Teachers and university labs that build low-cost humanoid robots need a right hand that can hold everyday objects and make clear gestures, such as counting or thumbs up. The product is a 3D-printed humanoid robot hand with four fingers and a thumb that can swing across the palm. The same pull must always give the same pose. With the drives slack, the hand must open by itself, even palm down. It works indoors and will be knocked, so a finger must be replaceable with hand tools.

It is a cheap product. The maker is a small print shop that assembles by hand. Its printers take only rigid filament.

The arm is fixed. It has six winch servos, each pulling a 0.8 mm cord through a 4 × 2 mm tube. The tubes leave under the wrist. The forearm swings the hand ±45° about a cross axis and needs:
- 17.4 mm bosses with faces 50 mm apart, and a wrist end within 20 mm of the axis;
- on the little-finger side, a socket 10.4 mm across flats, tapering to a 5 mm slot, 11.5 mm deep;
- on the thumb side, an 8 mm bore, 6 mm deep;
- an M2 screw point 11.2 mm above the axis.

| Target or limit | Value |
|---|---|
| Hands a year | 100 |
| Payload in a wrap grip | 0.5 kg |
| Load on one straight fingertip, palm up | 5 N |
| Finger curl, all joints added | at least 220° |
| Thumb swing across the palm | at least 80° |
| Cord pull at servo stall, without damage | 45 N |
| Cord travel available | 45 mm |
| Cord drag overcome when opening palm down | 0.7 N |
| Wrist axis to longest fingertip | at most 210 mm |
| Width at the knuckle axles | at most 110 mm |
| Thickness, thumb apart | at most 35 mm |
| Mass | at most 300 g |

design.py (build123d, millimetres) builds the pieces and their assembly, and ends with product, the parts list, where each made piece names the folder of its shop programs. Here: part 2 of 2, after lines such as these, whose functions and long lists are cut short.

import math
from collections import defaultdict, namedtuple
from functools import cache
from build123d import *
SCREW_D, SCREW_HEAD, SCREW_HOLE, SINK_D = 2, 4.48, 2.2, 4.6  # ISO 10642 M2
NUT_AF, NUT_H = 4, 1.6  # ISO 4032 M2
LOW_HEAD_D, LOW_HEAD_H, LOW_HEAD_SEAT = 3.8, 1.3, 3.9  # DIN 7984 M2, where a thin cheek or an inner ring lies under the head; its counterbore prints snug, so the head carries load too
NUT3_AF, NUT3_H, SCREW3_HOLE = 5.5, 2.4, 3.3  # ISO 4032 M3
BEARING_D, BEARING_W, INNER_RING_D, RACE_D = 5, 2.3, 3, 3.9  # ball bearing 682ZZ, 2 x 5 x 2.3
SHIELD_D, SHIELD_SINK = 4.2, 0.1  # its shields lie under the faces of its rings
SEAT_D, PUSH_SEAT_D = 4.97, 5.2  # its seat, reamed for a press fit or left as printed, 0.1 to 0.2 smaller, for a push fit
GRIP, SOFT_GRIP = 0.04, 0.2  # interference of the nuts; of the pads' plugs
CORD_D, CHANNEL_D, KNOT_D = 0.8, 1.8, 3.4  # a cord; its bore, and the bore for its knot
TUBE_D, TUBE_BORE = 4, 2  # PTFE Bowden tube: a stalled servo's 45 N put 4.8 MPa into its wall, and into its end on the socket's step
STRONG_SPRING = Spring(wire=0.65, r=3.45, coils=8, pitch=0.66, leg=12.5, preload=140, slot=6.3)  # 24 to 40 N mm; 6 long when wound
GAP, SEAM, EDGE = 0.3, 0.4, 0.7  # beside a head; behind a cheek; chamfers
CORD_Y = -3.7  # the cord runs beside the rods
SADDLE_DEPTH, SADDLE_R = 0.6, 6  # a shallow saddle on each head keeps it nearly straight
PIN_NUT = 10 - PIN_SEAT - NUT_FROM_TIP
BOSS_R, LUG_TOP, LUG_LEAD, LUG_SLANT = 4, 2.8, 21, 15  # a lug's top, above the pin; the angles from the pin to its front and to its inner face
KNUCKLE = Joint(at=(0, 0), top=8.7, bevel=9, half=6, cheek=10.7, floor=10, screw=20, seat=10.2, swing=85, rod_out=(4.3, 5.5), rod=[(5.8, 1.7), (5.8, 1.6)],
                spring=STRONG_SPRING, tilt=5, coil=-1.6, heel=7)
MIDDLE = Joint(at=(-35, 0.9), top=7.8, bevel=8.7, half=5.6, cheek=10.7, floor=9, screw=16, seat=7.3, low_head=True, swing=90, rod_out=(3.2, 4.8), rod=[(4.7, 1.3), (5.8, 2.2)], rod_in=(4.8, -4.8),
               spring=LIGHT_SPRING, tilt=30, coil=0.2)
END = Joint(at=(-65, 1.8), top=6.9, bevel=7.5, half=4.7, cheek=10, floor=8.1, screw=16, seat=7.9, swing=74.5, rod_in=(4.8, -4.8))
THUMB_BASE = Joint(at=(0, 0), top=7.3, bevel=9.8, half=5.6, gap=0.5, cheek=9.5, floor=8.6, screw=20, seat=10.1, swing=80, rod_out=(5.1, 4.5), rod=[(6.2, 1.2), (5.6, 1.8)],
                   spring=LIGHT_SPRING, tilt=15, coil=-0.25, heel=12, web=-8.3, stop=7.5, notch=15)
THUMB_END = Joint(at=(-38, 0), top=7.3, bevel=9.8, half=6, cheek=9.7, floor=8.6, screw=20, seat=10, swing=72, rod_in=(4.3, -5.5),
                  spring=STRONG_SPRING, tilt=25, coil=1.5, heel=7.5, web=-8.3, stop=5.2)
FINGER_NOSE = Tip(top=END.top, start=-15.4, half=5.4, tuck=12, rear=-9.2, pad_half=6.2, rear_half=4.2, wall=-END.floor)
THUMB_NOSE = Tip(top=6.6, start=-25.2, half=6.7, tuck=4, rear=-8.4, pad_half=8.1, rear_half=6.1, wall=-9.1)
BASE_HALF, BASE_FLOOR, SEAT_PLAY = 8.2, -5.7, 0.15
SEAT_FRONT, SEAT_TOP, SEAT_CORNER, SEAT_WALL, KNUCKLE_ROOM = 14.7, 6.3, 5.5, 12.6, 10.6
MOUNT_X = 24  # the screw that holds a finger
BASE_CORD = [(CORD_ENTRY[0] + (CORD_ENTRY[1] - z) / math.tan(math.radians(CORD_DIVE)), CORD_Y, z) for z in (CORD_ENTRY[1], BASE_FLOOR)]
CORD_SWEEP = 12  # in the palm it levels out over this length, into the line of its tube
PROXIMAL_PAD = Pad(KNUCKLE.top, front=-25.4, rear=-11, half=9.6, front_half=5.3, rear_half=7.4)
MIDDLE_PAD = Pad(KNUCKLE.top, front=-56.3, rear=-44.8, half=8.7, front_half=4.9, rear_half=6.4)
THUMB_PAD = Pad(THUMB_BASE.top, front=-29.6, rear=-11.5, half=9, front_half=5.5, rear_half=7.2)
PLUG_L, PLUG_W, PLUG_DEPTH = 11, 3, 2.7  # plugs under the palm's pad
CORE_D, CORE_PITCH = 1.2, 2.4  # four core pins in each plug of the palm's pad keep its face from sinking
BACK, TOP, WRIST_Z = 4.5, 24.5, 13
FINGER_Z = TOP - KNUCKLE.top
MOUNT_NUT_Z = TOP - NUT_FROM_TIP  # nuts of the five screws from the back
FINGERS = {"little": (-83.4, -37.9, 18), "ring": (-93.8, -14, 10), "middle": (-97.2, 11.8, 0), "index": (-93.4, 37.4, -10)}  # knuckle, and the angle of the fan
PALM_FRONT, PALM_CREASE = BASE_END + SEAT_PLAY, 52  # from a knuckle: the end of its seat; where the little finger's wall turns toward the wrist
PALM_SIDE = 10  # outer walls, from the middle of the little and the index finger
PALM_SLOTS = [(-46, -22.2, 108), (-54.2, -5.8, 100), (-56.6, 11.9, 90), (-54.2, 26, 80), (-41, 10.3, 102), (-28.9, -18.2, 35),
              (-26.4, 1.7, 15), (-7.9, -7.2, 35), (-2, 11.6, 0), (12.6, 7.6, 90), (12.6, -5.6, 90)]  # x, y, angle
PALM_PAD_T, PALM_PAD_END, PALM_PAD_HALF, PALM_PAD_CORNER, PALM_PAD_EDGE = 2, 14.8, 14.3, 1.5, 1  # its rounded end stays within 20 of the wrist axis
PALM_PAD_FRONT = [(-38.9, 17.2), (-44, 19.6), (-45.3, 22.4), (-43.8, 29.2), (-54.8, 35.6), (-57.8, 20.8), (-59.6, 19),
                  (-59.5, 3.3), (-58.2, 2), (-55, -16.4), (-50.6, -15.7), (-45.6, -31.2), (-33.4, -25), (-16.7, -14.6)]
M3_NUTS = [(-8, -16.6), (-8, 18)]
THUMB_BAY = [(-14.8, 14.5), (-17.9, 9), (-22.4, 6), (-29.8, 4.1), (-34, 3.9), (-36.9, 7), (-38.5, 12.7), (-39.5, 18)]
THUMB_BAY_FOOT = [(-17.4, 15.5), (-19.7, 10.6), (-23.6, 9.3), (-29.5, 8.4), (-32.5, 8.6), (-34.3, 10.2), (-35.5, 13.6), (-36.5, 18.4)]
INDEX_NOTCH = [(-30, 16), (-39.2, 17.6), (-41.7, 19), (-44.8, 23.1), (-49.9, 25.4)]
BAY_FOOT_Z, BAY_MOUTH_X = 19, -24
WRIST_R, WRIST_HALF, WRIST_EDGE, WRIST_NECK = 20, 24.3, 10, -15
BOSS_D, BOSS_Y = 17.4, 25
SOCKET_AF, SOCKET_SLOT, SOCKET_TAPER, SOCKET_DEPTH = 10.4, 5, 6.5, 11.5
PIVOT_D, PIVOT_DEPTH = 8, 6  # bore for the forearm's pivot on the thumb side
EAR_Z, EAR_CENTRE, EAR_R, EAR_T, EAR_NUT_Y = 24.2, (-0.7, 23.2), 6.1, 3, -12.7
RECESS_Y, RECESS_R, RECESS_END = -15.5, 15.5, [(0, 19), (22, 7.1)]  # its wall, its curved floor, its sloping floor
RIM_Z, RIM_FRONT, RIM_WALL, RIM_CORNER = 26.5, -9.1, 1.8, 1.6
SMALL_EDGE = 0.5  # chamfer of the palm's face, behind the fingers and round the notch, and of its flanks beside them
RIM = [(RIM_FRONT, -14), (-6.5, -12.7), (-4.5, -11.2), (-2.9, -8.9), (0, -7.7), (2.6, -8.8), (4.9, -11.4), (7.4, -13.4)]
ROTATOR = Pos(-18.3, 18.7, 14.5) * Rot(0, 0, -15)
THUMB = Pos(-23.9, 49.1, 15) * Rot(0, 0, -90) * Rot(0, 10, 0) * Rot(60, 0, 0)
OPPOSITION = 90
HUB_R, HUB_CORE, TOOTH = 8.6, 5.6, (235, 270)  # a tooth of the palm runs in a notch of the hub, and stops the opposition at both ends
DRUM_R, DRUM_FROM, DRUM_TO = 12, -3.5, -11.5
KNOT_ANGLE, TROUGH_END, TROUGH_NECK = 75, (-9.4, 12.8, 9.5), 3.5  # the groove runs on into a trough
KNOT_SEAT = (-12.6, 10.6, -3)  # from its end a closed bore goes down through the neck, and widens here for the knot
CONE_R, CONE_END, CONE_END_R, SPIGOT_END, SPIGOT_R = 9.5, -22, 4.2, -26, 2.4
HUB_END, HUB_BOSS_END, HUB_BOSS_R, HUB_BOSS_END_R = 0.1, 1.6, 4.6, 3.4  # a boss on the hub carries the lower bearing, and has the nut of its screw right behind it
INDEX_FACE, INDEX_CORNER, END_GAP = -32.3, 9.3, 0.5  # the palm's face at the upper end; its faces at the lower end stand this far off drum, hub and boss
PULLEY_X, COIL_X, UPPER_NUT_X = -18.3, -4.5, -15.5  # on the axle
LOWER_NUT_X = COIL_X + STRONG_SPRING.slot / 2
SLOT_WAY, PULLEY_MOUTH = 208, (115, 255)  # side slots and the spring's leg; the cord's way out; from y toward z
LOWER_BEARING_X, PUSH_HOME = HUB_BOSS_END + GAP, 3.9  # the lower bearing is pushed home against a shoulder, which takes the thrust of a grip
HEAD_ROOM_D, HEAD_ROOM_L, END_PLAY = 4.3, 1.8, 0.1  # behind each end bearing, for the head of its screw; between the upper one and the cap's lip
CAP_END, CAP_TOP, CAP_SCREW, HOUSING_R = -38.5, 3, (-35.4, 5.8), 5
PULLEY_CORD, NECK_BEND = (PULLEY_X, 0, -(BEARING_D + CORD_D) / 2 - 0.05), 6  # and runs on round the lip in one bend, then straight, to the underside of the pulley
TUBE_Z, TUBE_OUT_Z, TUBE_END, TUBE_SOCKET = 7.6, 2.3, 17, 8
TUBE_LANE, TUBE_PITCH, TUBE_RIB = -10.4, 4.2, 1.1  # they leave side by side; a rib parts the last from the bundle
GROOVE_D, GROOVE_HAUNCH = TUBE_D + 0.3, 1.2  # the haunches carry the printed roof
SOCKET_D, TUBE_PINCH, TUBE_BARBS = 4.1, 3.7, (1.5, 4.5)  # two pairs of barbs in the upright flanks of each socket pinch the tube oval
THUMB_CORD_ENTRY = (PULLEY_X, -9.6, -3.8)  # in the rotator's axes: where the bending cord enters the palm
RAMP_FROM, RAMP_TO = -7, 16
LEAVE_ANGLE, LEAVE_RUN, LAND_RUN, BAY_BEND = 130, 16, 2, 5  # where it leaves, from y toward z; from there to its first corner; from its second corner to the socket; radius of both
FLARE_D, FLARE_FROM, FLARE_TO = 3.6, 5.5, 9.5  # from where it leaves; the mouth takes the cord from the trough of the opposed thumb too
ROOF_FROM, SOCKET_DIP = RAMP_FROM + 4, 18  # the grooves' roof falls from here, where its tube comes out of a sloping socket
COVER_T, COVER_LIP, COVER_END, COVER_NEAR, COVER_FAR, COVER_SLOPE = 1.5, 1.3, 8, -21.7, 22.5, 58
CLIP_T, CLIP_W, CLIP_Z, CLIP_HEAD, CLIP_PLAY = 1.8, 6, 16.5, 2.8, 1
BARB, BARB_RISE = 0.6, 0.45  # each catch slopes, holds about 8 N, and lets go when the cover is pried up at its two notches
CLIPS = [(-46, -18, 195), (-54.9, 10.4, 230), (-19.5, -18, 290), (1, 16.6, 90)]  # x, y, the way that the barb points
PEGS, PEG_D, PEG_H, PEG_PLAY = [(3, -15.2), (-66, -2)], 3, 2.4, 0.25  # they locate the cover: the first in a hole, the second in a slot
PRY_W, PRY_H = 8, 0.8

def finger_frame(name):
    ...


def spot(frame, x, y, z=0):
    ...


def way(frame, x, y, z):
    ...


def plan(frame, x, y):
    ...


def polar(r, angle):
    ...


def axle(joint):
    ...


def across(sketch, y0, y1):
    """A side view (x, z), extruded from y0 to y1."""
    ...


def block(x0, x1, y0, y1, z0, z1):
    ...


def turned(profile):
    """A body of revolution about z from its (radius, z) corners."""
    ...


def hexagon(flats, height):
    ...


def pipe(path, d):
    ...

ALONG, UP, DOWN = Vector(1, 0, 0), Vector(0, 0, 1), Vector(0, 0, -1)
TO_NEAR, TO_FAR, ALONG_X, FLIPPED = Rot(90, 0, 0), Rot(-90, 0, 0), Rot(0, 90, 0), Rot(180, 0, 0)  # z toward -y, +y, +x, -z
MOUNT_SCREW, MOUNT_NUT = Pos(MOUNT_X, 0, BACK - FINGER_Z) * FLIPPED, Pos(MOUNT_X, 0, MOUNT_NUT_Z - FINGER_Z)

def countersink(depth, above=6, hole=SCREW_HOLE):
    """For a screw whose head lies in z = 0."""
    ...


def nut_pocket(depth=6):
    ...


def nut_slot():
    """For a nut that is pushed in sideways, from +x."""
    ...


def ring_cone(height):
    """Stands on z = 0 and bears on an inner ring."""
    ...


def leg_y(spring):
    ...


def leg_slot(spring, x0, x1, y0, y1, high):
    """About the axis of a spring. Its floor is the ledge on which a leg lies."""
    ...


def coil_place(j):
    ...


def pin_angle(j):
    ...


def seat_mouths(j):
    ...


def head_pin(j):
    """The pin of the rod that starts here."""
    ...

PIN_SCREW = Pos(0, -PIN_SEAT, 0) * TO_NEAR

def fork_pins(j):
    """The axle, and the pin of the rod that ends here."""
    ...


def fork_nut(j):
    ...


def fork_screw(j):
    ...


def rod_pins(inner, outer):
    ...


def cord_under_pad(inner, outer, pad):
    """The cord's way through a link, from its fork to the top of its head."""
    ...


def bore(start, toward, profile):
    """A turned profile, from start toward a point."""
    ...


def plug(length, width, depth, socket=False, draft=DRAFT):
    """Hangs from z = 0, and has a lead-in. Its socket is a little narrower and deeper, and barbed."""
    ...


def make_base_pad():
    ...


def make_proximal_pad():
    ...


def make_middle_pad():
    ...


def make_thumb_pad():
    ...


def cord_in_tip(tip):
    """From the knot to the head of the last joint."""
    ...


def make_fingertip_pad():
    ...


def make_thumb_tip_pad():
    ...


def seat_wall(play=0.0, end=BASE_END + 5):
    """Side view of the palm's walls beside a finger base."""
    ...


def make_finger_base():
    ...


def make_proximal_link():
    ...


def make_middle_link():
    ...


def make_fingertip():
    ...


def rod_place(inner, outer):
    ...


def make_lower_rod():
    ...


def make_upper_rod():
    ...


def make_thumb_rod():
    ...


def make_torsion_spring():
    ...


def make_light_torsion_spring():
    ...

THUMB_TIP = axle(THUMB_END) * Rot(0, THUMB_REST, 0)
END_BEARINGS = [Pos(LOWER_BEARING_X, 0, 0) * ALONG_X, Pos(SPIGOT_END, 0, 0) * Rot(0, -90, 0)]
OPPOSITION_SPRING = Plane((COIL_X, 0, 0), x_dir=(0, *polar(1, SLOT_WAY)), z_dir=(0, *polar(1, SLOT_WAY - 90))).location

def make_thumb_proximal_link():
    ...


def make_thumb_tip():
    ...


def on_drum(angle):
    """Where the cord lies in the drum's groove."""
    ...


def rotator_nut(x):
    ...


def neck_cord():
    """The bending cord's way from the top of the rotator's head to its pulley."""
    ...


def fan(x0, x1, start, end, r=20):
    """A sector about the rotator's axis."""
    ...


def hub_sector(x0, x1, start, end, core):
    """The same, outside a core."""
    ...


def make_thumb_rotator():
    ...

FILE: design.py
def pulley_room():
    """A bearing on the axle leads the bending cord past it, so that opposition takes up only 5 mm of it"""
    wide = BEARING_W + 2 * GAP
    with BuildPart() as room:
        add(Pos(PULLEY_X - wide / 2, 0, 0) * ALONG_X * Solid.make_cylinder(BEARING_D / 2 + CORD_D + 0.4, wide))
        add(fan(PULLEY_X - wide / 2, PULLEY_X + wide / 2, *PULLEY_MOUTH))
        with Locations(Pos(PULLEY_X - wide / 2, 0, 0) * ALONG_X, Pos(PULLEY_X + wide / 2, 0, 0) * Rot(0, -90, 0)):
            add(ring_cone(GAP - 0.05), mode=Mode.SUBTRACT)
    return room.part


# ---- Cords and tubes in the palm

LITTLE, RING, MIDDLE_FINGER, INDEX = map(finger_frame, FINGERS)


def finger_socket(name, heading):
    """Where a finger's cord has levelled out, and turned to that heading."""
    x, y = plan(finger_frame(name), *BASE_CORD[1][:2])
    dx, dy = polar(CORD_SWEEP, (FINGERS[name][2] + heading) / 2)
    return (x + dx, y + dy), heading


# start and heading of a tube's socket, and the places that it passes on its way to the wrist
TUBE_WAYS = {
    "little": (*finger_socket("little", 34), [(-29, -16.7), (-20, -12.6)]),
    "ring": (*finger_socket("ring", 6), [(-33, -9.3), (-20, -8)]),
    "middle": (*finger_socket("middle", -24), [(-40, -2.4), (-29, -4.5), (-20, -3.8)]),
    "index": (*finger_socket("index", -54), [(-45, 6.9), (-37, 1.3), (-29, -0.3), (-20, 0.4)]),
    "thumb": ((-28.5, 4.7), 5, []),
    "opposition": None,  # its socket slopes, in line with its ramp
}
BUNDLE = [(-47, 0.8), (-42, 4.4), (-36, 0.8), (-20.4, 0.5), (-20.4, 5.4), (RAMP_FROM, 6.4), (RAMP_TO, 6.4), (RAMP_TO, TUBE_LANE), (RAMP_FROM, TUBE_LANE), (-20, -12.4), (-27, -15.4), (-27, -8.7), (-41, -9.8), (-41, -2)]  # where the grooves run into one


def tube_lane(name):
    return TUBE_LANE + list(TUBE_WAYS).index(name) * TUBE_PITCH + TUBE_RIB * (name == "opposition")


def tube_points(name, flat=False):
    """Socket, socket's mouth, bends, and the ramp out of the back."""
    y = tube_lane(name)
    if TUBE_WAYS[name]:
        start, heading, via = TUBE_WAYS[name]
        mouth = tuple(a + b for a, b in zip(start, polar(TUBE_SOCKET, heading)))
        inside = [(*p, TUBE_Z) for p in [start, mouth, *via, (RAMP_FROM, y)]]
    else:
        back, rise = polar(TUBE_SOCKET, SOCKET_DIP)
        inside = [(ROOF_FROM - back, y, TUBE_Z + rise), (ROOF_FROM, y, TUBE_Z)]
    return [(x, y, 0 if flat else z) for x, y, z in [*inside, (RAMP_TO, y, TUBE_OUT_Z), (TUBE_END, y, TUBE_OUT_Z)]]


def off_drum(run):
    """On the opposition cord's tangent from the drum."""
    return spot(ROTATOR * Rot(LEAVE_ANGLE, 0, 0), *on_drum(0)[:2], run)


def palm_bend(name):
    """The bend by which a cord comes into the line of its tube's socket"""
    start, mouth = map(Vector, tube_points(name)[:2])
    heading = (mouth - start).normalized()
    if name == "opposition":
        with BuildLine() as path:
            FilletPolyline(off_drum(FLARE_FROM), off_drum(LEAVE_RUN), start - heading * LAND_RUN, start, radius=BAY_BEND)
        return path.wire()
    if name in FINGERS:
        before, entry = [spot(finger_frame(name), *p) for p in BASE_CORD]
    else:
        before, entry = spot(ROTATOR, *PULLEY_CORD), spot(ROTATOR, *THUMB_CORD_ENTRY)
    coming = (entry - before).normalized()
    handle = (start - entry).length / (3 * math.cos(math.radians(coming.get_angle(heading)) / 4) ** 2)  # nearly a circle
    return Edge.make_bezier(entry, entry + coming * handle, start - heading * handle, start)


def tube_path(name):
    start, *level, out, end = tube_points(name)
    with BuildLine() as path:
        lead = Line(start, level[0])
        if TUBE_WAYS[name]:
            lead = Spline(*level, tangents=[lead % 1, (1, 0, 0)])
        Spline(level[-1], out, tangents=[lead % 1, (1, 0, 0)])
        Line(out, end)
    return path.wire()


def make_tube(name):
    path = tube_path(name)
    with BuildPart() as tube:
        with BuildSketch(Plane(path @ 0, z_dir=path % 0)):
            Circle(TUBE_D / 2)
            Circle(TUBE_BORE / 2, mode=Mode.SUBTRACT)
        sweep(path=path)
    return tube.part


def tube_beds():
    """Open grooves from the sockets, which run into one and out at the wrist"""
    roof = TUBE_Z + GROOVE_D / 2
    with BuildPart() as beds:
        for name in TUBE_WAYS:
            start, *level, out, end = tube_points(name, flat=True)
            heading = Vector(level[0]) - Vector(start)
            with BuildLine() as path:
                if TUBE_WAYS[name]:
                    Spline(*level, tangents=[heading, (1, 0, 0)])
                Line(level[-1], end)
            with BuildSketch(Plane(level[0], x_dir=UP.cross(heading), z_dir=heading)) as groove:
                Rectangle(GROOVE_D, roof, align=(Align.CENTER, Align.MIN))
                chamfer(groove.vertices().group_by(Axis.Y)[-1], GROOVE_HAUNCH)
            sweep(path=path.wire())
        with BuildSketch():
            Polygon(*BUNDLE, align=None)
        extrude(amount=roof, dir=(0, 0, 1))
        with BuildSketch(Plane.XZ):
            Polygon((ROOF_FROM, roof), (RAMP_TO - 1, BACK), (TUBE_END + 1, BACK - 2), (TUBE_END + 1, 12), (ROOF_FROM, 12), align=None)
        extrude(amount=40, both=True, mode=Mode.SUBTRACT)
    return beds.part


def tube_socket(name):
    """Closed and barbed. The whole end of the tube bears on its step"""
    start, mouth = map(Vector, tube_points(name)[:2])
    r, deep = SOCKET_D / 2, TUBE_SOCKET + 1
    flank = [(-1, r + 0.1), *[corner for x in TUBE_BARBS for corner in [(x, r + 0.1), (x, TUBE_PINCH / 2), (x + 0.4, TUBE_PINCH / 2), (x + 1.6, r + 0.1)]], (deep + 1, r + 0.1)]
    with BuildPart() as socket:
        with BuildSketch():
            Polygon(*[(x, -y) for x, y in flank], *flank[::-1], align=None)
        extrude(amount=SOCKET_D, both=True)
        add(ALONG_X * Solid.make_cylinder(r, deep), mode=Mode.INTERSECT)
    along = mouth - start
    return Plane(start, x_dir=along, z_dir=along.cross(UP).cross(along)).location * socket.part


def cord_hole(name):
    """From where a cord enters the palm to its tube's socket"""
    bend = palm_bend(name)
    entry, run_out = Edge.make_line(bend @ 0 - (bend % 0) * 4, bend @ 0), Edge.make_line(bend @ 1, bend @ 1 + (bend % 1) * 0.5)
    return pipe(Wire([entry, *bend.edges(), run_out]), CHANNEL_D)


# ---- Palm

def palm_outline():
    steps = [plan(frame, PALM_FRONT, y) for frame in (INDEX, MIDDLE_FINGER, RING, LITTLE) for y in (PALM_SIDE, -PALM_SIDE)]
    with BuildSketch() as outline:
        Polygon(*steps, plan(LITTLE, PALM_CREASE, -PALM_SIDE), (WRIST_NECK, -WRIST_HALF), (WRIST_R + 1, -WRIST_HALF), (WRIST_R + 1, WRIST_HALF), (BAY_MOUTH_X, WRIST_HALF),
                plan(ROTATOR, SPIGOT_END, HOUSING_R), plan(ROTATOR, INDEX_FACE, INDEX_CORNER), plan(INDEX, PALM_FRONT + 2, PALM_SIDE), align=None)
    return outline.sketch


def edge_round(stations):
    """Rounds the palm's top edge. Each station: a corner of the outline, the way inward, the radius."""
    wires = []
    for corner, angle, r in stations:
        at = lambda inward, z: Vector(*corner, z) + Vector(*polar(inward, angle), 0)
        bulge = r * (1 - math.sqrt(0.5))
        rim = [at(0, TOP - r), at(-2, TOP - r), at(-2, TOP + 3), at(r, TOP + 3), at(r, TOP)]
        wires.append(Wire([Edge.make_three_point_arc(rim[-1], at(bulge, TOP - bulge), rim[0]), *[Edge.make_line(p, q) for p, q in zip(rim, rim[1:])]]))
    return Solid.make_loft(wires, ruled=True)


def edge_bevel(stations):
    """Bevels the edge of the back. Each station: a corner of the outline, the way inward, the bevel's height."""
    return Solid.make_loft([Wire.make_polygon([Vector(*corner, z) + Vector(*polar(inward, angle), 0) for inward, z in [(-0.5, BACK + high + 1), (high / 2 + 0.5, BACK - 1), (-0.5, BACK - 1)]])
                            for corner, angle, high in stations], ruled=True)


def wrist_end():
    """What is cut away round the wrist axis."""
    with BuildPart() as wheel:
        with BuildSketch(Plane.XY.offset(WRIST_Z)) as profile:
            Rectangle(WRIST_R, 2 * WRIST_HALF, align=(Align.MIN, Align.CENTER))
            fillet(profile.vertices().group_by(Axis.X)[-1], WRIST_EDGE)
        revolve(axis=Axis((0, 0, WRIST_Z), (0, 1, 0)))
    with BuildPart() as waste:
        add([block(0, 30, -30, 30, -2, 30), block(RIM_FRONT, 0, -30, -10, WRIST_Z, 30)])
        add(wheel.part, mode=Mode.SUBTRACT)
    return waste.part


def wrist_recess():
    """Room for the forearm's fork behind the ear, with round corners in front."""
    front, wide = RIM_FRONT + RIM_WALL, RECESS_Y + WRIST_HALF - EAR_T
    with BuildSketch() as side:
        Polygon((front, 32), (front, RECESS_END[0][1]), *RECESS_END, (22, 32), align=None)
        with Locations((0, WRIST_Z)):
            Circle(BOSS_D / 2 + 1, mode=Mode.SUBTRACT)
    with BuildPart() as slot:
        with BuildSketch(Plane((front, RECESS_Y, 0))):
            RectangleRounded(40, wide, RIM_CORNER, align=(Align.MIN, Align.MAX))
        extrude(amount=32)
        add(across(side.sketch, -30, 0), mode=Mode.INTERSECT)
    with BuildSketch() as mouth:
        Polygon((0, 32), *RECESS_END, (22, 32), align=None)
        with Locations((0, WRIST_Z)):
            Circle(RECESS_R, mode=Mode.SUBTRACT)
    return [slot.part, across(mouth.sketch, -30, RECESS_Y)]


def wrist_ear():
    foot = WRIST_Z + 2
    with BuildSketch() as ear:
        with BuildLine():
            top = CenterArc(EAR_CENTRE, EAR_R, 20, 140)
            front = TangentArc(top @ 1, (-BOSS_D / 2 + 0.3, foot), tangent=top % 1)
            rear = TangentArc(top @ 0, (BOSS_D / 2 - 1.2, foot), tangent=-(top % 0))
            Line(front @ 1, rear @ 1)
        make_face()
    with BuildPart() as part:
        add(across(ear.sketch, -WRIST_HALF - 0.1, EAR_T - WRIST_HALF))
        chamfer(part.faces().sort_by(Axis.Y)[0].edges().filter_by(GeomType.CIRCLE), EDGE)
    return part.part


def wrist_socket():
    """Takes the forearm's drive shaft: a square on its corner, with cut corners, that tapers into a slot. Mouth in z = 0."""
    def octagon(z, long, wide, cut):
        half = [(long / 2, wide / 2 - cut), (long / 2 - cut, wide / 2), (cut - long / 2, wide / 2), (-long / 2, wide / 2 - cut)]
        return Rot(0, 0, 45) * Wire.make_polygon([(x, y, z) for x, y in [*half, *[(-x, -y) for x, y in half]]])
    return [Solid.make_loft([octagon(0, SOCKET_AF + 1.8, SOCKET_AF + 1.8, 2.8), octagon(-1.3, SOCKET_AF, SOCKET_AF, 2.2), octagon(-SOCKET_TAPER, SOCKET_AF - 0.8, SOCKET_SLOT, 0.3), octagon(-SOCKET_DEPTH, SOCKET_AF - 0.8, SOCKET_SLOT, 0.3)], ruled=True),
            turned([(0, -0.7), (6.4, -0.7), (7.3, 0.2), (0, 0.2)])]


def thumb_bay():
    """Room for the rotator to be laid in, pushed home and turned"""
    room = DRUM_R + 0.7
    profile = [(room, DRUM_FROM + END_GAP), (room, DRUM_TO - PUSH_HOME - 0.4), (CONE_R + 0.7, DRUM_TO - PUSH_HOME - 0.4), (CONE_END_R + 1.3, SPIGOT_END - 0.1)]
    with BuildSketch() as side:
        Polygon(*[(x, r) for r, x in profile], *[(x, -r) for r, x in profile[::-1]], align=None)
    with BuildPart() as corner:
        with BuildSketch(Plane.YZ.offset(DRUM_FROM)):
            Circle(HUB_R + 0.4)
            Polygon((-HUB_R - 0.4, 0), (0, 0), (0, -15), (22, -15), (22, 22), (-HUB_R - 0.4, 22), align=None)
        extrude(amount=HUB_END + END_GAP - DRUM_FROM, dir=(1, 0, 0))
        add(hub_sector(DRUM_FROM - 1, 1, *TOOTH, HUB_CORE + 0.4), mode=Mode.SUBTRACT)
    with BuildPart() as bay:
        add(ALONG_X * turned([(0, profile[0][1]), *profile, (0, profile[-1][1])]))
        add(across(side.sketch, 0, 25))
        extrude(side.sketch, amount=20, dir=(0, 0, 1))
        add([corner.part, block(SPIGOT_END - 0.1, DRUM_FROM + END_GAP, 0, 25, -15, 20)])
        # the way in for the hub's boss
        with BuildSketch(Plane.YZ):
            SlotCenterPoint((10, 0), (0, 0), 2 * (HUB_BOSS_R + 0.2))
        extrude(amount=HUB_BOSS_END + END_GAP, dir=(1, 0, 0))
    return bay.part


def index_notch():
    """Over the rotator's upper bearing, with round corners and a chamfered rim."""
    with BuildSketch() as outline:
        Polygon(*INDEX_NOTCH, plan(ROTATOR, INDEX_FACE, 0), plan(ROTATOR, INDEX_FACE, 15), plan(ROTATOR, DRUM_TO, 15), align=None)
        fillet(outline.vertices(), 1)
    with BuildPart() as notch:
        extrude(Plane.XY.offset(ROTATOR.position.Z + HOUSING_R) * outline.sketch, amount=10, dir=(0, 0, 1))
        with BuildSketch(Plane.XY.offset(TOP - SMALL_EDGE - 0.05)):
            offset(outline.sketch, amount=-0.05)
        extrude(amount=1, dir=(0, 0, 1), taper=-45)
    return notch.part


def bay_funnel():
    wires = []
    for points, z in [(THUMB_BAY_FOOT, BAY_FOOT_Z), (THUMB_BAY, TOP)]:
        edge = Edge.make_spline([Vector(*p, z) for p in points], parameters=list(range(len(points))))
        corners = [edge @ 1, Vector(points[-1][0], 30, z), Vector(points[0][0] + 2, 30, z), edge @ 0]
        wires.append(Wire([edge, *[Edge.make_line(p, q) for p, q in zip(corners, corners[1:])]]))
    return Solid.make_loft(wires, ruled=True)


def palm_slot():
    with BuildPart() as slot:
        add(plug(PLUG_L, PLUG_W, PLUG_DEPTH, socket=True))
        with BuildSketch():
            SlotOverall(PLUG_L + 1, PLUG_W + 1)
        extrude(amount=-0.6, taper=45)
    return slot.part


def slot_places(z):
    return [Pos(x, y, z) * Rot(0, 0, angle) for x, y, angle in PALM_SLOTS]


def clips(shape):
    return [Pos(x, y, 0) * Rot(0, 0, angle) * shape for x, y, angle in CLIPS]


def clip():
    """With a gusset at its root."""
    face, top, root = CLIP_T / 2, CLIP_Z + CLIP_HEAD, COVER_T + 1.2
    with BuildSketch() as side:
        Polygon((-face - 1.5, COVER_T - GAP), (face, COVER_T - GAP), (face + 0.8, COVER_T), (face, root), (face, CLIP_Z), (face + BARB, CLIP_Z + BARB_RISE), (face + BARB, CLIP_Z + 1),
                (0.3, top), (-face, top), (-face, root), align=None)
    return across(side.sketch, -CLIP_W / 2, CLIP_W / 2)


def clip_pocket():
    """With room for the clip to bend back and to lean as the cover is pried up, and a ledge at the slope of its catch."""
    reach, top = CLIP_T / 2 + BARB + GAP, CLIP_Z + CLIP_HEAD + GAP
    ledge = [(x, CLIP_Z + (x - CLIP_T / 2) * BARB_RISE / BARB) for x in (CLIP_T / 2 + 0.05, reach)]
    with BuildSketch() as side:
        Polygon((-reach, 0), (ledge[0][0], 0), *ledge, (reach, top), (-reach, top), align=None)
    return across(side.sketch, -CLIP_W / 2 - CLIP_PLAY, CLIP_W / 2 + CLIP_PLAY)


def lower_seat():
    """Takes the rotator's lower bearing; its shoulder meets the outer ring. Its roof is peaked, so that it prints without support and without sag"""
    r, mouth, shoulder = PUSH_SEAT_D / 2, HUB_BOSS_END + END_GAP, LOWER_BEARING_X + BEARING_W
    with BuildPart() as seat:
        add(ALONG_X * turned([(0, mouth - 0.2), (r + 0.5, mouth - 0.2), (r, mouth + 0.3), (r, shoulder), (HEAD_ROOM_D / 2, shoulder), (HEAD_ROOM_D / 2, shoulder + HEAD_ROOM_L), (0, shoulder + HEAD_ROOM_L)]))
        with BuildSketch(Plane.YZ.offset(HUB_BOSS_END)):
            Polygon(polar(r - 0.05, 45), (0.7, r + 0.35), (-0.7, r + 0.35), polar(r - 0.05, 135), align=None)
        extrude(amount=shoulder - HUB_BOSS_END, dir=(1, 0, 0))
    return seat.part


def upper_seat(end):
    r = PUSH_SEAT_D / 2
    return ALONG_X * turned([(0, SPIGOT_END + 1), (r, SPIGOT_END + 1), (r, SPIGOT_END - BEARING_W - END_PLAY), *end])


def finger_walls(y0, y1):
    """The block from which a finger's seat is cut. Where it is the palm's flank, its edge is chamfered."""
    with BuildPart() as walls:
        add(across(seat_wall(end=PALM_FRONT + 1.5), y0, y1))
        for flank in walls.faces().filter_by(Plane.XZ).filter_by(lambda face: abs(face.center().Y) < SEAT_WALL - 1):
            chamfer(flank.edges().sort_by(Axis.Z)[1:].sort_by(Axis.X)[:-1], SMALL_EDGE)
    return walls.part


def finger_seat():
    """Takes a finger base, and has the hole for its screw"""
    with BuildPart() as seat:
        add(block(0, PALM_FRONT, -KNUCKLE_ROOM, KNUCKLE_ROOM, -20, 20))
        add(across(seat_wall(), -20, 20), mode=Mode.SUBTRACT)
        add(block(0, PALM_FRONT, -BASE_HALF - SEAT_PLAY, BASE_HALF + SEAT_PLAY, BASE_FLOOR, 20))
        add(MOUNT_SCREW * countersink(8, 1))
    return seat.part


EAR_NUT = Pos(0, EAR_NUT_Y, EAR_Z) * TO_FAR * Rot(0, 0, -90)
CAP_HEAD = Pos(*CAP_SCREW, BACK - ROTATOR.position.Z) * FLIPPED
CAP_NUT = Pos(*CAP_SCREW, MOUNT_NUT_Z - ROTATOR.position.Z) * Rot(0, 0, 30)

def make_palm():
    crease, neck = plan(LITTLE, PALM_CREASE, -PALM_SIDE), (WRIST_NECK, -WRIST_HALF)
    with BuildPart() as palm:
        extrude(Plane.XY.offset(BACK) * palm_outline(), amount=TOP - BACK, dir=(0, 0, 1))
        chamfer(palm.faces().sort_by(Axis.Z)[-1].edges().sort_by(Axis.X)[:9], SMALL_EDGE)
        # raised rim along the wrist's recess
        with BuildSketch(Plane.XY.offset(TOP)):
            with BuildLine():
                Spline(*RIM)
                Polyline(RIM[-1], (WRIST_R, RIM[-1][1]), (WRIST_R, -WRIST_HALF), (RIM_FRONT, -WRIST_HALF), RIM[0])
            make_face()
        extrude(amount=RIM_Z - TOP, dir=(0, 0, 1))
        # four finger seats
        for frame, y0, y1 in [(LITTLE, -PALM_SIDE, SEAT_WALL), (RING, -SEAT_WALL, SEAT_WALL), (MIDDLE_FINGER, -SEAT_WALL, SEAT_WALL), (INDEX, -SEAT_WALL, PALM_SIDE)]:
            add(frame * finger_walls(y0, y1))
        with Locations(LITTLE, RING, MIDDLE_FINGER, INDEX):
            add(finger_seat(), mode=Mode.SUBTRACT)
        # rounded and bevelled edges
        for cut in [edge_round([(plan(LITTLE, PALM_FRONT, -PALM_SIDE), 108, 3.8), (crease, 110, 6.5), (neck, 100, WRIST_EDGE), ((RIM_FRONT, -WRIST_HALF), 90, WRIST_EDGE)]),
                    edge_round([((BAY_MOUTH_X, WRIST_HALF), 270, WRIST_EDGE), ((WRIST_R + 2, WRIST_HALF), 270, WRIST_EDGE)]),
                    edge_round([(plan(INDEX, PALM_FRONT, PALM_SIDE + 0.6), 260, 2.5), (plan(ROTATOR, INDEX_FACE + 0.5, INDEX_CORNER), 255, 2.5)]),
                    edge_bevel([(plan(LITTLE, SEAT_FRONT - 1, -PALM_SIDE), 108, 4), (crease, 110, 4), (neck, 100, 4), ((BOSS_D / 2, -WRIST_HALF), 90, 1)]), wrist_end()]:
            add(cut, mode=Mode.SUBTRACT)
        # wrist: recess, ear, bosses, socket, and the nut behind the ear
        add(wrist_recess(), mode=Mode.SUBTRACT)
        chamfer(palm.edges(Select.LAST).filter_by(lambda edge: edge.geom_type == GeomType.BSPLINE or edge.bounding_box().min.Z > RIM_Z - 0.01), EDGE)
        add(wrist_ear())
        for turn, root in [(TO_NEAR, BOSS_Y - 2.5), (TO_FAR, BOSS_Y - 7)]:
            add(Pos(0, 0, WRIST_Z) * turn * turned([(0, root), (BOSS_D / 2, root), (BOSS_D / 2, BOSS_Y - EDGE), (BOSS_D / 2 - EDGE, BOSS_Y), (0, BOSS_Y)]))
        split(bisect_by=Plane.XY.offset(BACK))
        for cut in [*[Pos(0, -BOSS_Y, WRIST_Z) * TO_NEAR * cut for cut in wrist_socket()],
                    Pos(0, BOSS_Y, WRIST_Z) * TO_FAR * turned([(0, -PIVOT_DEPTH), (PIVOT_D / 2, -PIVOT_DEPTH), (PIVOT_D / 2, -0.5), (PIVOT_D / 2 + 0.7, 0.2), (0, 0.2)]),
                    Pos(0, 0.3 - WRIST_HALF, EAR_Z) * TO_NEAR * turned([(0, -14.5), (SCREW_HOLE / 2, -14.5), (SCREW_HOLE / 2, -0.4), (2.1, 0.6), (0, 0.6)]), EAR_NUT * nut_slot()]:
            add(cut, mode=Mode.SUBTRACT)
        # thumb: bay, the two bearing seats, the cap's place, the slot for the spring's leg
        add(index_notch(), mode=Mode.SUBTRACT)
        far = SPIGOT_END - BEARING_W - PUSH_HOME - HEAD_ROOM_L
        for cut in [thumb_bay(), block(CAP_END, SPIGOT_END, 0, 15, -15, CAP_TOP), block(INDEX_FACE, SPIGOT_END, 0, 15, 0, 15), upper_seat([(2.7, SPIGOT_END - BEARING_W - 0.2), (2.7, far), (0, far)]), lower_seat(),
                    OPPOSITION_SPRING * leg_slot(STRONG_SPRING, 0, STRONG_SPRING.leg + 0.5, 1, STRONG_SPRING.slot / 2, 1.5), CAP_HEAD * countersink(20), CAP_NUT * nut_pocket()]:
            add(ROTATOR * cut, mode=Mode.SUBTRACT)
        add(bay_funnel(), mode=Mode.SUBTRACT)
        # slots for the pad
        with Locations(*slot_places(TOP)):
            add(palm_slot(), mode=Mode.SUBTRACT)
        # back: cord holes, tube beds, pockets for two nuts and for the cover's clips and pegs
        add(tube_beds(), mode=Mode.SUBTRACT)
        for name in TUBE_WAYS:
            for cut in [cord_hole(name), tube_socket(name)]:
                add(cut, mode=Mode.SUBTRACT)
        add(bore(off_drum(0), off_drum(1), [(0, FLARE_FROM - 2), (FLARE_D / 2, FLARE_FROM - 2), (FLARE_D / 2, FLARE_FROM), (CHANNEL_D / 2 - 0.2, FLARE_TO), (0, FLARE_TO)]), mode=Mode.SUBTRACT)
        with Locations(*[(x, y, BACK) for x, y in M3_NUTS]):
            add(hexagon(NUT3_AF - GRIP, NUT3_H + 0.2), mode=Mode.SUBTRACT)
            Cylinder(SCREW3_HOLE / 2, 14, mode=Mode.SUBTRACT)
        add(clips(clip_pocket()), mode=Mode.SUBTRACT)
        with BuildSketch(Plane.XY.offset(BACK)):
            with Locations(PEGS[0]):
                Circle((PEG_D + PEG_PLAY) / 2)
            with Locations(PEGS[1]):
                SlotOverall(PEG_D + 1.2, PEG_D + PEG_PLAY)
        extrude(amount=PEG_H + 0.4, mode=Mode.SUBTRACT)
    return palm.part


def make_thumb_bearing_cap():
    """Closes the seat of the rotator's upper bearing; its lip keeps the thumb from sliding out"""
    floor, ring, front = BACK - ROTATOR.position.Z, SPIGOT_END - BEARING_W - END_PLAY, SPIGOT_END - 0.1
    with BuildPart() as cap:
        with BuildSketch(Plane.XY.offset(floor)):
            Polygon((CAP_END + SEAT_PLAY, 0), (front, 0), (front, HOUSING_R), (INDEX_FACE, INDEX_CORNER), (CAP_END + SEAT_PLAY, INDEX_CORNER + 2.3), align=None)
        extrude(amount=CAP_TOP - floor)
        # round housing, which runs on as a skirt to the rotator's cone
        skirt = CONE_END - 0.4
        with BuildSketch(Plane.XY):
            Polygon((INDEX_FACE + SEAT_PLAY, 0), (front, 0), (front, SPIGOT_R + 0.4), (skirt, SPIGOT_R + 0.4), (skirt, CONE_END_R + 0.3), (front, HOUSING_R - 0.1),
                    (INDEX_FACE + SEAT_PLAY, HOUSING_R - 0.1), align=None)
        revolve(axis=Axis.X, revolution_arc=90)
        add(upper_seat([(HEAD_ROOM_D / 2, ring), (HEAD_ROOM_D / 2, ring - HEAD_ROOM_L), (0, ring - HEAD_ROOM_L)]), mode=Mode.SUBTRACT)
        add(CAP_HEAD * countersink(16, 1), mode=Mode.SUBTRACT)
    return cap.part


def cover_outline():
    with BuildSketch() as outline:
        Polygon(plan(LITTLE, 17, -5.6), plan(LITTLE, PALM_CREASE - 1, -5.6), (WRIST_NECK - 1, COVER_NEAR), (COVER_END, COVER_NEAR), (COVER_END, COVER_FAR), (-12, COVER_FAR), (-19, 11.5), (-38, 14), plan(ROTATOR, -30, -3),
                plan(INDEX, 36, 0), plan(INDEX, 32, 7), plan(INDEX, 17, 7), plan(MIDDLE_FINGER, 17, 0), plan(RING, 17, 0), align=None)
    return outline.sketch


def make_back_cover():
    """A shallow shell that clips over the tubes"""
    lip = BACK - COVER_LIP
    with BuildPart() as cover:
        extrude(Plane.XY.offset(lip) * cover_outline(), amount=COVER_LIP, dir=(0, 0, 1))
        extrude(Plane.XY.offset(lip) * cover_outline(), amount=-lip, taper=COVER_SLOPE)
        room = offset(cover_outline(), amount=-1.6, kind=Kind.INTERSECTION, mode=Mode.PRIVATE)
        extrude(Plane.XY.offset(BACK) * room, amount=COVER_T - BACK, taper=COVER_SLOPE, mode=Mode.SUBTRACT)
        add(block(RAMP_FROM, COVER_END + 1, tube_lane("little") - GROOVE_D / 2, tube_lane("opposition") + GROOVE_D / 2, COVER_T, BACK), mode=Mode.SUBTRACT)
        # notches to pry it off
        add(MIDDLE_FINGER * block(SEAT_FRONT, MOUNT_X, -PRY_W / 2, PRY_W / 2, BACK - PRY_H - FINGER_Z, 0), mode=Mode.SUBTRACT)
        add(block(-PRY_W / 2, PRY_W / 2, COVER_FAR - 4, COVER_FAR + 1, BACK - PRY_H, BACK + 1), mode=Mode.SUBTRACT)
        add(clips(clip()))
        with Locations(*PEGS):
            add(turned([(0, COVER_T - GAP), (PEG_D / 2, COVER_T - GAP), (PEG_D / 2, BACK + PEG_H - 0.6), (PEG_D / 2 - 0.6, BACK + PEG_H), (0, BACK + PEG_H)]))
    return cover.part


def make_palm_pad():
    rim = [(x * 1.12, y + 0.7) for x, y in RIM]
    bay = [(x + 0.3, y - 0.3) for x, y in THUMB_BAY[:-1]]
    with BuildPart() as pad:
        with BuildSketch():
            with BuildLine():
                FilletPolyline(*PALM_PAD_FRONT, (-11.5, PALM_PAD_FRONT[-1][1]), rim[0], radius=PALM_PAD_CORNER)
                Spline(*rim)
                FilletPolyline(rim[-1], (PALM_PAD_END, rim[-1][1]), (PALM_PAD_END, PALM_PAD_HALF), (bay[0][0], PALM_PAD_HALF), radius=PALM_PAD_CORNER)
                Spline((bay[0][0], PALM_PAD_HALF), *bay[1:], PALM_PAD_FRONT[0])
            make_face()
        extrude(amount=PALM_PAD_T, dir=(0, 0, 1))
        fillet(pad.faces().sort_by(Axis.Z)[-1].edges(), PALM_PAD_EDGE)
        with Locations(*slot_places(0)):
            add(plug(PLUG_L, PLUG_W, PLUG_DEPTH))
            with GridLocations(CORE_PITCH, 0, 4, 1):
                Cylinder(CORE_D / 2, PLUG_DEPTH, align=(Align.CENTER, Align.CENTER, Align.MAX), mode=Mode.SUBTRACT)
    return pad.part


# ---- Bought parts

def make_screw(length):
    """ISO 10642 M2; the top of the head lies in z = 0."""
    with BuildPart() as screw:
        add(turned([(0, 0), (SCREW_HEAD / 2, 0), (SCREW_D / 2, (SCREW_D - SCREW_HEAD) / 2), (SCREW_D / 2, 0.2 - length), (SCREW_D / 2 - 0.2, -length), (0, -length)]))
        add(Pos(0, 0, -0.9) * hexagon(1.3, 1), mode=Mode.SUBTRACT)
    return screw.part


def make_low_head_screw(length):
    """DIN 7984 M2; the head bears on z = 0."""
    r = LOW_HEAD_D / 2
    with BuildPart() as screw:
        add(turned([(0, LOW_HEAD_H), (r - 0.15, LOW_HEAD_H), (r, LOW_HEAD_H - 0.15), (r, 0), (SCREW_D / 2, 0), (SCREW_D / 2, 0.2 - length), (SCREW_D / 2 - 0.2, -length), (0, -length)]))
        add(Pos(0, 0, LOW_HEAD_H - 0.9) * hexagon(1.3, 1), mode=Mode.SUBTRACT)
    return screw.part


def make_nut(flats, height, thread):
    with BuildPart() as nut:
        add(hexagon(flats, height))
        Cylinder(thread / 2, 4 * height, mode=Mode.SUBTRACT)
    return nut.part


def make_bearing_ring(inner):
    play = 0 if inner else 0.05
    face = [(INNER_RING_D / 2, 0)] if inner else [(SHIELD_D / 2, 0), (SHIELD_D / 2, SHIELD_SINK), (INNER_RING_D / 2 + play, SHIELD_SINK)]
    race = [*face, (INNER_RING_D / 2 + play, 0.7 - play), (RACE_D / 2 + play, 0.7 - play)]
    plain = (SCREW_D if inner else BEARING_D) / 2
    return turned([(plain, 0), *race, *[(r, BEARING_W - z) for r, z in race[::-1]], (plain, BEARING_W)])


# ---- Putting it together

class Hand:
    """Places the copies, and keeps what the product says about them."""

    def __init__(self):
        self.places, self.bodies = defaultdict(list), defaultdict(list)
        self.joins, self.joints, self.loops, self.stops, self.springs, self.cables = [], [], [], [], [], []

    def put(self, piece, place, body):
        self.places[piece].append(place)
        name = f"{piece}-{len(self.places[piece])}"
        self.bodies[body].append(name)
        return name

    def pressed(self, piece, place, body, into, coming):
        name = self.put(piece, place, body)
        self.joins.append([name, into, "press"])
        return step(name, coming)

    def bearing(self, place, outer_body, inner_body):
        return [self.put("Bearing outer ring", place, outer_body), self.put("Bearing inner ring", place, inner_body)]

    def screw(self, length, place, body, low_head=False):
        return step(self.put(f"{'Low head screw' if low_head else 'Screw'} M2x{length}", place, body), way(place, 0, 0, 1), length + 6)

    def locked(self, screw, nut):
        """An axle or rod pin is turned in only until its head seats, so that no clamping force passes through the balls. A drop of thread lock in its nut, of a grade for plastics, keeps it so"""
        self.joins.append([screw["put"][0], nut["put"][0], "glue"])
        return screw

    def hinge(self, name, on, moves, frame, axis=(0, 1, 0), **more):
        self.joints.append({"name": name, "type": "hinge", "on": on, "moves": moves, "at": frame.position, "axis": way(frame, *axis), **more})

    def spring(self, spring, place, inner, outer):
        name = self.put("Torsion spring" if spring is STRONG_SPRING else "Light torsion spring", place, inner)
        self.springs.append({"copy": name, "from": [inner, spot(place, spring.leg, leg_y(spring), -spring.r)], "to": [outer, spot(place, -spring.leg, -leg_y(spring), -spring.r)]})
        return name

    def head(self, frame, j, copy, inner, outer):
        """Bearings and spring in the head of a link."""
        at, steps = frame * coil_place(j), []
        for mouth in seat_mouths(j):
            rings = self.bearing(frame * mouth * Pos(0, 0, -BEARING_W), inner, outer)
            self.joins.append([rings[0], copy, "press"])
            steps.append(step(rings, way(frame * mouth, 0, 0, 1), 12))
        if j.spring:  # it is held wound by its legs as it goes in; then the pocket holds it so
            steps.append(step(self.spring(j.spring, at, inner, outer), way(at, -1, 0, 0), 28))
        return steps

    def rod(self, frame, piece, first, last, copy, inner, body, outer):
        """A rod, screwed into the head of a link."""
        at = frame * head_pin(first)
        self.hinge(body, inner, body, at)
        self.loops.append({"between": [body, outer], "at": spot(frame * axle(last), last.rod_in[0], 0, last.rod_in[1]), "axis": way(frame, 0, 1, 0)})
        nut = self.pressed("Nut M2", at * Pos(0, PIN_NUT, 0) * TO_FAR, inner, copy, way(at, 0, 1, 0))
        return [nut, step(self.put(piece, frame * rod_place(first, last), body), way(at, 0, 0, 1), 20), self.locked(self.screw(10, at * PIN_SCREW, inner), nut)]

    def fork(self, frame, j, copy, body):
        """Nuts in the far cheek, and the screws that go through the joint."""
        pins = [frame * pin for pin in fork_pins(j)]
        nuts = [self.pressed("Nut M2", pin * fork_nut(j), body, copy, way(pin, 0, 1, 0)) for pin in pins]
        return nuts, [self.locked(self.screw(j.screw, pin * fork_screw(j), body, j.low_head), nut) for pin, nut in zip(pins, nuts)]

    def digit(self, name, frame, root, joints, links):
        """Builds links onto the root (copy, body, its steps). links: (piece, body, name of its joint, its rod)."""
        copies = [root[0], *[self.put(piece, frame, body) for piece, body, *_ in links]]
        bodies = [root[1], *[body for _, body, *_ in links]]
        groups, steps = [root[2], *[[step(copy)] for copy in copies[1:]]], []
        for k, (j, (piece, body, joint, rod_piece)) in enumerate(zip(joints, links)):
            self.hinge(joint, bodies[k], body, frame * axle(j), **({"range": [0, j.swing]} if k == 0 else {}))
            groups[k] += self.head(frame, j, copies[k], bodies[k], body)
            # A link is slid over the next rod, and then lifts its lugs past the head's boss.
            path = [way(frame * Rot(0, 90 + LUG_SLANT - pin_angle(j), 0), 1, 0, 0) * (4 if rod_piece else 28)] if j.rod_in else []
            if rod_piece:
                groups[k] += self.rod(frame, rod_piece, j, joints[k + 1], copies[k], bodies[k], f"{name} {rod_piece.split()[0].lower().replace('thumb', 'coupling')} rod", bodies[k + 2])
                a, b = rod_pins(j, joints[k + 1])
                path.append(way(frame, b.X - a.X, 0, b.Y - a.Y) * 55)
            nuts, screws = self.fork(frame, j, copies[k + 1], body)
            groups[k + 1] += nuts
            steps += [{"group": body, "steps": groups[k + 1]}, {"put": ["@" + body], "path": path}, *screws]
        self.stops += [{"joint": links[0][2], "at": 0, "between": copies[:2]}, {"joint": links[0][2], "at": joints[0].swing, "between": copies[1:3]}]
        return copies, [*groups[0], *steps]

    def cord(self, runs):
        """runs: (body, frame, points), from the knot to the wrist."""
        points = [(body, spot(frame, *p)) for body, frame, run in runs for p in run]
        chords = [(b - a) / (b - a).length ** 2 for (_, a), (_, b) in zip(points, points[1:])]
        ways = [(before + after).normalized() for before, after in zip([chords[0], *chords], [*chords, chords[-1]])]
        self.cables.append({"d": CORD_D, "finish": "#c2156f plastic", "through": [[body, p, w] for (body, p), w in zip(points, ways)]})

    def to_wrist(self, name):
        path = tube_path(name)
        count = round(path.length / 4)
        inlet = palm_bend(name)
        steps = max(4, int(inlet.length / 3.5))
        bend = [inlet @ (k / steps) for k in range(steps)]
        return "palm", Location(), [tuple(p) for p in [*bend, *[path @ (k / count) for k in range(count + 1)]]]

    def finger(self, name, palm):
        frame = finger_frame(name)
        base = self.put("Finger base", frame, "palm")
        first = [step(base), self.pressed("Nut M2", frame * MOUNT_NUT, "palm", base, UP)]
        proximal, middle, tip = (f"{name} {part}" for part in ("proximal", "middle link", "tip"))
        copies, steps = self.digit(name, frame, (base, "palm", first), [KNUCKLE, MIDDLE, END],
                                   [("Proximal link", proximal, f"{name} knuckle", "Lower rod"), ("Middle link", middle, f"{name} middle joint", "Upper rod"), ("Fingertip", tip, f"{name} tip joint", None)])
        for piece, place, body, copy in zip(("Base pad", "Proximal pad", "Middle pad", "Fingertip pad"), (frame, frame, frame, frame * axle(END)), ("palm", proximal, middle, tip), copies):
            steps.append(self.pressed(piece, place, body, copy, UP))
        self.cord([(tip, frame * axle(END), cord_in_tip(FINGER_NOSE)), (middle, frame, cord_under_pad(MIDDLE, END, MIDDLE_PAD)[::-1]), (proximal, frame, cord_under_pad(KNUCKLE, MIDDLE, PROXIMAL_PAD)[::-1]),
                   ("palm", frame, [(3.5, CORD_Y, KNUCKLE.top - SADDLE_DEPTH + CORD_D / 2 + 0.1), *[tuple(Edge.make_line(*BASE_CORD) @ t) for t in (0.14, 0.3, 0.6)]]), self.to_wrist(name)])
        return [{"group": f"{name} finger", "steps": steps}, step(f"@{name} finger", way(frame, -1, 0, 0), 30),
                self.screw(20, frame * MOUNT_SCREW, "palm")]

    def thumb(self, palm):
        body, side = "thumb rotator", way(ROTATOR, 0, *polar(1, SLOT_WAY))
        rotator = self.put("Thumb rotator", ROTATOR, body)
        self.hinge("thumb opposition", "palm", body, ROTATOR, (1, 0, 0), range=[0, OPPOSITION])
        self.hinge("cord pulley", body, "cord pulley", ROTATOR * Pos(PULLEY_X, 0, 0), (1, 0, 0))
        self.stops += [{"joint": "thumb opposition", "at": at, "between": [rotator, palm]} for at in (0, OPPOSITION)]
        nuts = [self.pressed("Nut M2", ROTATOR * rotator_nut(x), body, rotator, side) for x in (LOWER_NUT_X, UPPER_NUT_X)]
        first = [step(rotator), {"put": nuts[0]["put"], "path": [way(ROTATOR, -1, 0, 0) * (NUT_H + 1), side * 15]}, nuts[1],
                 step(self.bearing(ROTATOR * Pos(PULLEY_X - BEARING_W / 2, 0, 0) * ALONG_X, "cord pulley", body), side, 15),
                 step(self.spring(STRONG_SPRING, ROTATOR * OPPOSITION_SPRING, "palm", body), side, 28)]
        # The end bearings are screwed to the rotator, and only pushed into the palm.
        for end, nut in zip(END_BEARINGS, nuts):
            rings = self.bearing(ROTATOR * end, "palm", body)
            first += [step(rings, way(ROTATOR * end, 0, 0, 1), 6), self.locked(self.screw(16, ROTATOR * end * Pos(0, 0, BEARING_W), body, low_head=True), nut)]
        copies, steps = self.digit("thumb", THUMB, (rotator, body, first), [THUMB_BASE, THUMB_END],
                                   [("Thumb proximal link", "thumb proximal", "thumb base", "Thumb rod"), ("Thumb tip", "thumb tip", "thumb tip joint", None)])
        steps += [self.pressed("Thumb pad", THUMB, "thumb proximal", copies[1], way(THUMB, 0, 0, 1)), self.pressed("Thumb tip pad", THUMB * THUMB_TIP, "thumb tip", copies[2], way(THUMB * THUMB_TIP, 0, 0, 1))]
        self.cord([("thumb tip", THUMB * THUMB_TIP, cord_in_tip(THUMB_NOSE)), ("thumb proximal", THUMB, cord_under_pad(THUMB_BASE, THUMB_END, THUMB_PAD)[::-1]),
                   (body, ROTATOR, [tuple(neck_cord() @ (k / 8)) for k in range(9)]), self.to_wrist("thumb")])
        down, along = Edge.make_line(TROUGH_END, KNOT_SEAT), Edge.make_line(TROUGH_END, on_drum(KNOT_ANGLE + 4))
        self.cord([(body, ROTATOR, [KNOT_SEAT, tuple(down @ 0.25), tuple(along @ 0.2 - Vector(0, 0, 0.8)), tuple(along @ 0.65), on_drum(KNOT_ANGLE + 4)]), self.to_wrist("opposition")])
        cap = self.put("Thumb bearing cap", ROTATOR, "palm")
        return [{"group": "thumb", "steps": steps}, {"put": ["@thumb"], "path": [way(ROTATOR, -1, 0, 0) * PUSH_HOME, way(ROTATOR, 0, 1, 0) * 35]},
                step(cap, way(ROTATOR, 0, 1, 0), 14), self.pressed("Nut M2", ROTATOR * CAP_NUT, "palm", palm, UP),
                self.screw(20, ROTATOR * CAP_HEAD, "palm")]

    def build(self):
        palm = self.put("Palm", Location(), "palm")
        order = [step(palm), *[self.pressed("Nut M3", Pos(x, y, BACK + 0.2), "palm", palm, DOWN) for x, y in M3_NUTS], *self.thumb(palm),
                 self.pressed("Nut M2", EAR_NUT, "palm", palm, UP)]
        for name in FINGERS:
            order += self.finger(name, palm)
        order.append(self.pressed("Palm pad", Pos(0, 0, TOP), "palm", palm, UP))
        for name in TUBE_WAYS:
            tube = self.put(f"Tube {name}", Location(), "palm")
            self.joins.append([tube, palm, "press"])
            order.append({"put": [tube], "in_place": "threaded"})
        cover = self.put("Back cover", Location(), "palm")
        self.joins.append([cover, palm, "snap"])
        return [*order, step(cover, DOWN, 16)]


def step(copies, coming=None, travel=12):
    return {"put": [copies] if isinstance(copies, str) else copies, **({"from": coming, "travel": travel} if coming else {})}


if __name__ == "__main__":
    hand = Hand()
    order = hand.build()

    def copies(piece, shape):
        return [place * shape for place in hand.places[piece]]

    assembly = Compound(children=[
        *copies("Palm", make_palm()),  # Palm
        *copies("Palm pad", make_palm_pad()),  # Palm pad
        *copies("Back cover", make_back_cover()),  # Back cover
        *copies("Thumb bearing cap", make_thumb_bearing_cap()),  # Thumb bearing cap
        *copies("Finger base", make_finger_base()),  # Finger base
        *copies("Proximal link", make_proximal_link()),  # Proximal link
        *copies("Middle link", make_middle_link()),  # Middle link
        *copies("Fingertip", make_fingertip()),  # Fingertip
        *copies("Lower rod", make_lower_rod()),  # Lower rod
        *copies("Upper rod", make_upper_rod()),  # Upper rod
        *copies("Base pad", make_base_pad()),  # Base pad
        *copies("Proximal pad", make_proximal_pad()),  # Proximal pad
        *copies("Middle pad", make_middle_pad()),  # Middle pad
        *copies("Fingertip pad", make_fingertip_pad()),  # Fingertip pad
        *copies("Thumb rotator", make_thumb_rotator()),  # Thumb rotator
        *copies("Thumb proximal link", make_thumb_proximal_link()),  # Thumb proximal link
        *copies("Thumb tip", make_thumb_tip()),  # Thumb tip
        *copies("Thumb rod", make_thumb_rod()),  # Thumb rod
        *copies("Thumb pad", make_thumb_pad()),  # Thumb pad
        *copies("Thumb tip pad", make_thumb_tip_pad()),  # Thumb tip pad
        *copies("Torsion spring", make_torsion_spring()),  # Torsion spring
        *copies("Light torsion spring", make_light_torsion_spring()),  # Light torsion spring
        *copies("Bearing outer ring", make_bearing_ring(inner=False)),  # Bearing outer ring
        *copies("Bearing inner ring", make_bearing_ring(inner=True)),  # Bearing inner ring
        *copies("Screw M2x10", make_screw(10)),  # Screw M2x10
        *copies("Screw M2x16", make_screw(16)),  # Screw M2x16
        *copies("Screw M2x20", make_screw(20)),  # Screw M2x20
        *copies("Low head screw M2x16", make_low_head_screw(16)),  # Low head screw M2x16
        *copies("Nut M2", make_nut(NUT_AF, NUT_H, 2)),  # Nut M2
        *copies("Nut M3", make_nut(NUT3_AF, NUT3_H, 3)),  # Nut M3
        *copies("Tube little", make_tube("little")),  # Tube little
        *copies("Tube ring", make_tube("ring")),  # Tube ring
        *copies("Tube middle", make_tube("middle")),  # Tube middle
        *copies("Tube index", make_tube("index")),  # Tube index
        *copies("Tube thumb", make_tube("thumb")),  # Tube thumb
        *copies("Tube opposition", make_tube("opposition")),  # Tube opposition
    ])

    PRINTED = ["Palm", "Back cover", "Thumb bearing cap", "Finger base", "Proximal link", "Middle link", "Fingertip", "Lower rod", "Upper rod", "Thumb rotator", "Thumb proximal link", "Thumb tip", "Thumb rod"]
    PADS = ["Palm pad", "Base pad", "Proximal pad", "Middle pad", "Fingertip pad", "Thumb pad", "Thumb tip pad"]
    BEARING = "ball bearing 682ZZ 2 x 5 x 2.3"

    def made(piece, material, finish):
        return {"folder": piece.lower().replace(" ", "_"), "material": material, "finish": finish}

    def grip(little, ring, middle, index, opposition, thumb):
        return {"little knuckle": little, "ring knuckle": ring, "middle knuckle": middle, "index knuckle": index, "thumb opposition": opposition, "thumb base": thumb}

    product = {
        "name": "Printed humanoid robot hand, right, cord-driven",
        "yearly": 100,
        "pieces": {
            **{piece: made(piece, "PETG", "#c9c9c9 plastic") for piece in PRINTED},
            **{piece: made(piece, "TPU", "#303030 plastic") for piece in PADS},
            **{piece: {**made(piece, "spring steel", "steel"), "flexible": True} for piece in ("Torsion spring", "Light torsion spring")},
            "Bearing outer ring": {"bought": BEARING, "material": "bearing steel 100Cr6", "finish": "steel", "grams": 0.13},
            "Bearing inner ring": {"bought": BEARING, "material": "bearing steel 100Cr6", "finish": "steel", "grams": 0.06},
            **{f"Screw M2x{length}": {"bought": f"ISO10642 M2x{length}", "finish": "blackened steel"} for length in (10, 16, 20)},
            "Low head screw M2x16": {"bought": "low head socket cap screw DIN 7984 M2x16", "material": "bolt steel 23MnB4", "finish": "blackened steel", "grams": 0.4,
                                     "threads": [{"male": True, "d": SCREW_D, "pitch": 0.4, "from": [0, 0, 0], "to": [0, 0, -16]}]},
            "Nut M2": {"bought": "ISO4032 M2", "finish": "blackened steel"},
            "Nut M3": {"bought": "ISO4032 M3", "finish": "blackened steel"},
            **{f"Tube {name}": {"bought": f"PTFE tube {TUBE_D} x {TUBE_BORE}", "material": "PTFE", "finish": "white plastic", "flexible": True} for name in TUBE_WAYS},
        },
        "bodies": hand.bodies,
        "joins": hand.joins,
        "joints": hand.joints,
        "stops": hand.stops,
        "loops": hand.loops,
        "springs": hand.springs,
        # The hand has no motor, board or wire. Six fluorocarbon cords leave it in tubes for the servos of the arm: one for each finger, one to bend the thumb and one to oppose it.
        "cables": hand.cables,
        "order": order,
        "show": [
            {"move": grip(50, 46, 42, 40, 85, 20), "seconds": 1.2},  # wrap grip
            {"move": grip(0, 0, 0, 0, 0, 0), "seconds": 0.8},
            {"move": grip(85, 85, 85, 85, 0, 0), "seconds": 1},  # thumbs up
            {"move": grip(85, 85, 0, 0, 0, 0), "seconds": 0.7},  # counting to three
            {"move": grip(0, 0, 0, 0, 0, 0), "seconds": 0.7},
            {"move": grip(0, 0, 0, 0, 45, 70), "seconds": 0.9},  # and to four
            {"move": grip(0, 0, 0, 0, 0, 0), "seconds": 0.7},
        ],
        "tools": [{"on": "Palm pad-1", "at": [-45, 0, TOP + PALM_PAD_T], "payload_kg": 0.5}],
        "stands": False,
        "part_of": "humanoid robot arm",
        "mounted": ["Palm-1"],
        "spec": {
            "grams": 230,
            "loads": [
                {"on": "Fingertip pad-3", "newtons": 5, "way": [0, 0, -1]},  # the whole payload on one straight finger
                {"joint": "middle knuckle", "newton_metres": 1.1},  # a stalled servo in a wrap grip: 45 N in the cord, on an arm of 24 mm over the three coupled joints, at 45 degrees
                {"joint": "thumb base", "newton_metres": 0.7},  # the same on an arm of 15 mm
                {"joint": "thumb opposition", "newton_metres": 0.5},
            ],
        },
    }
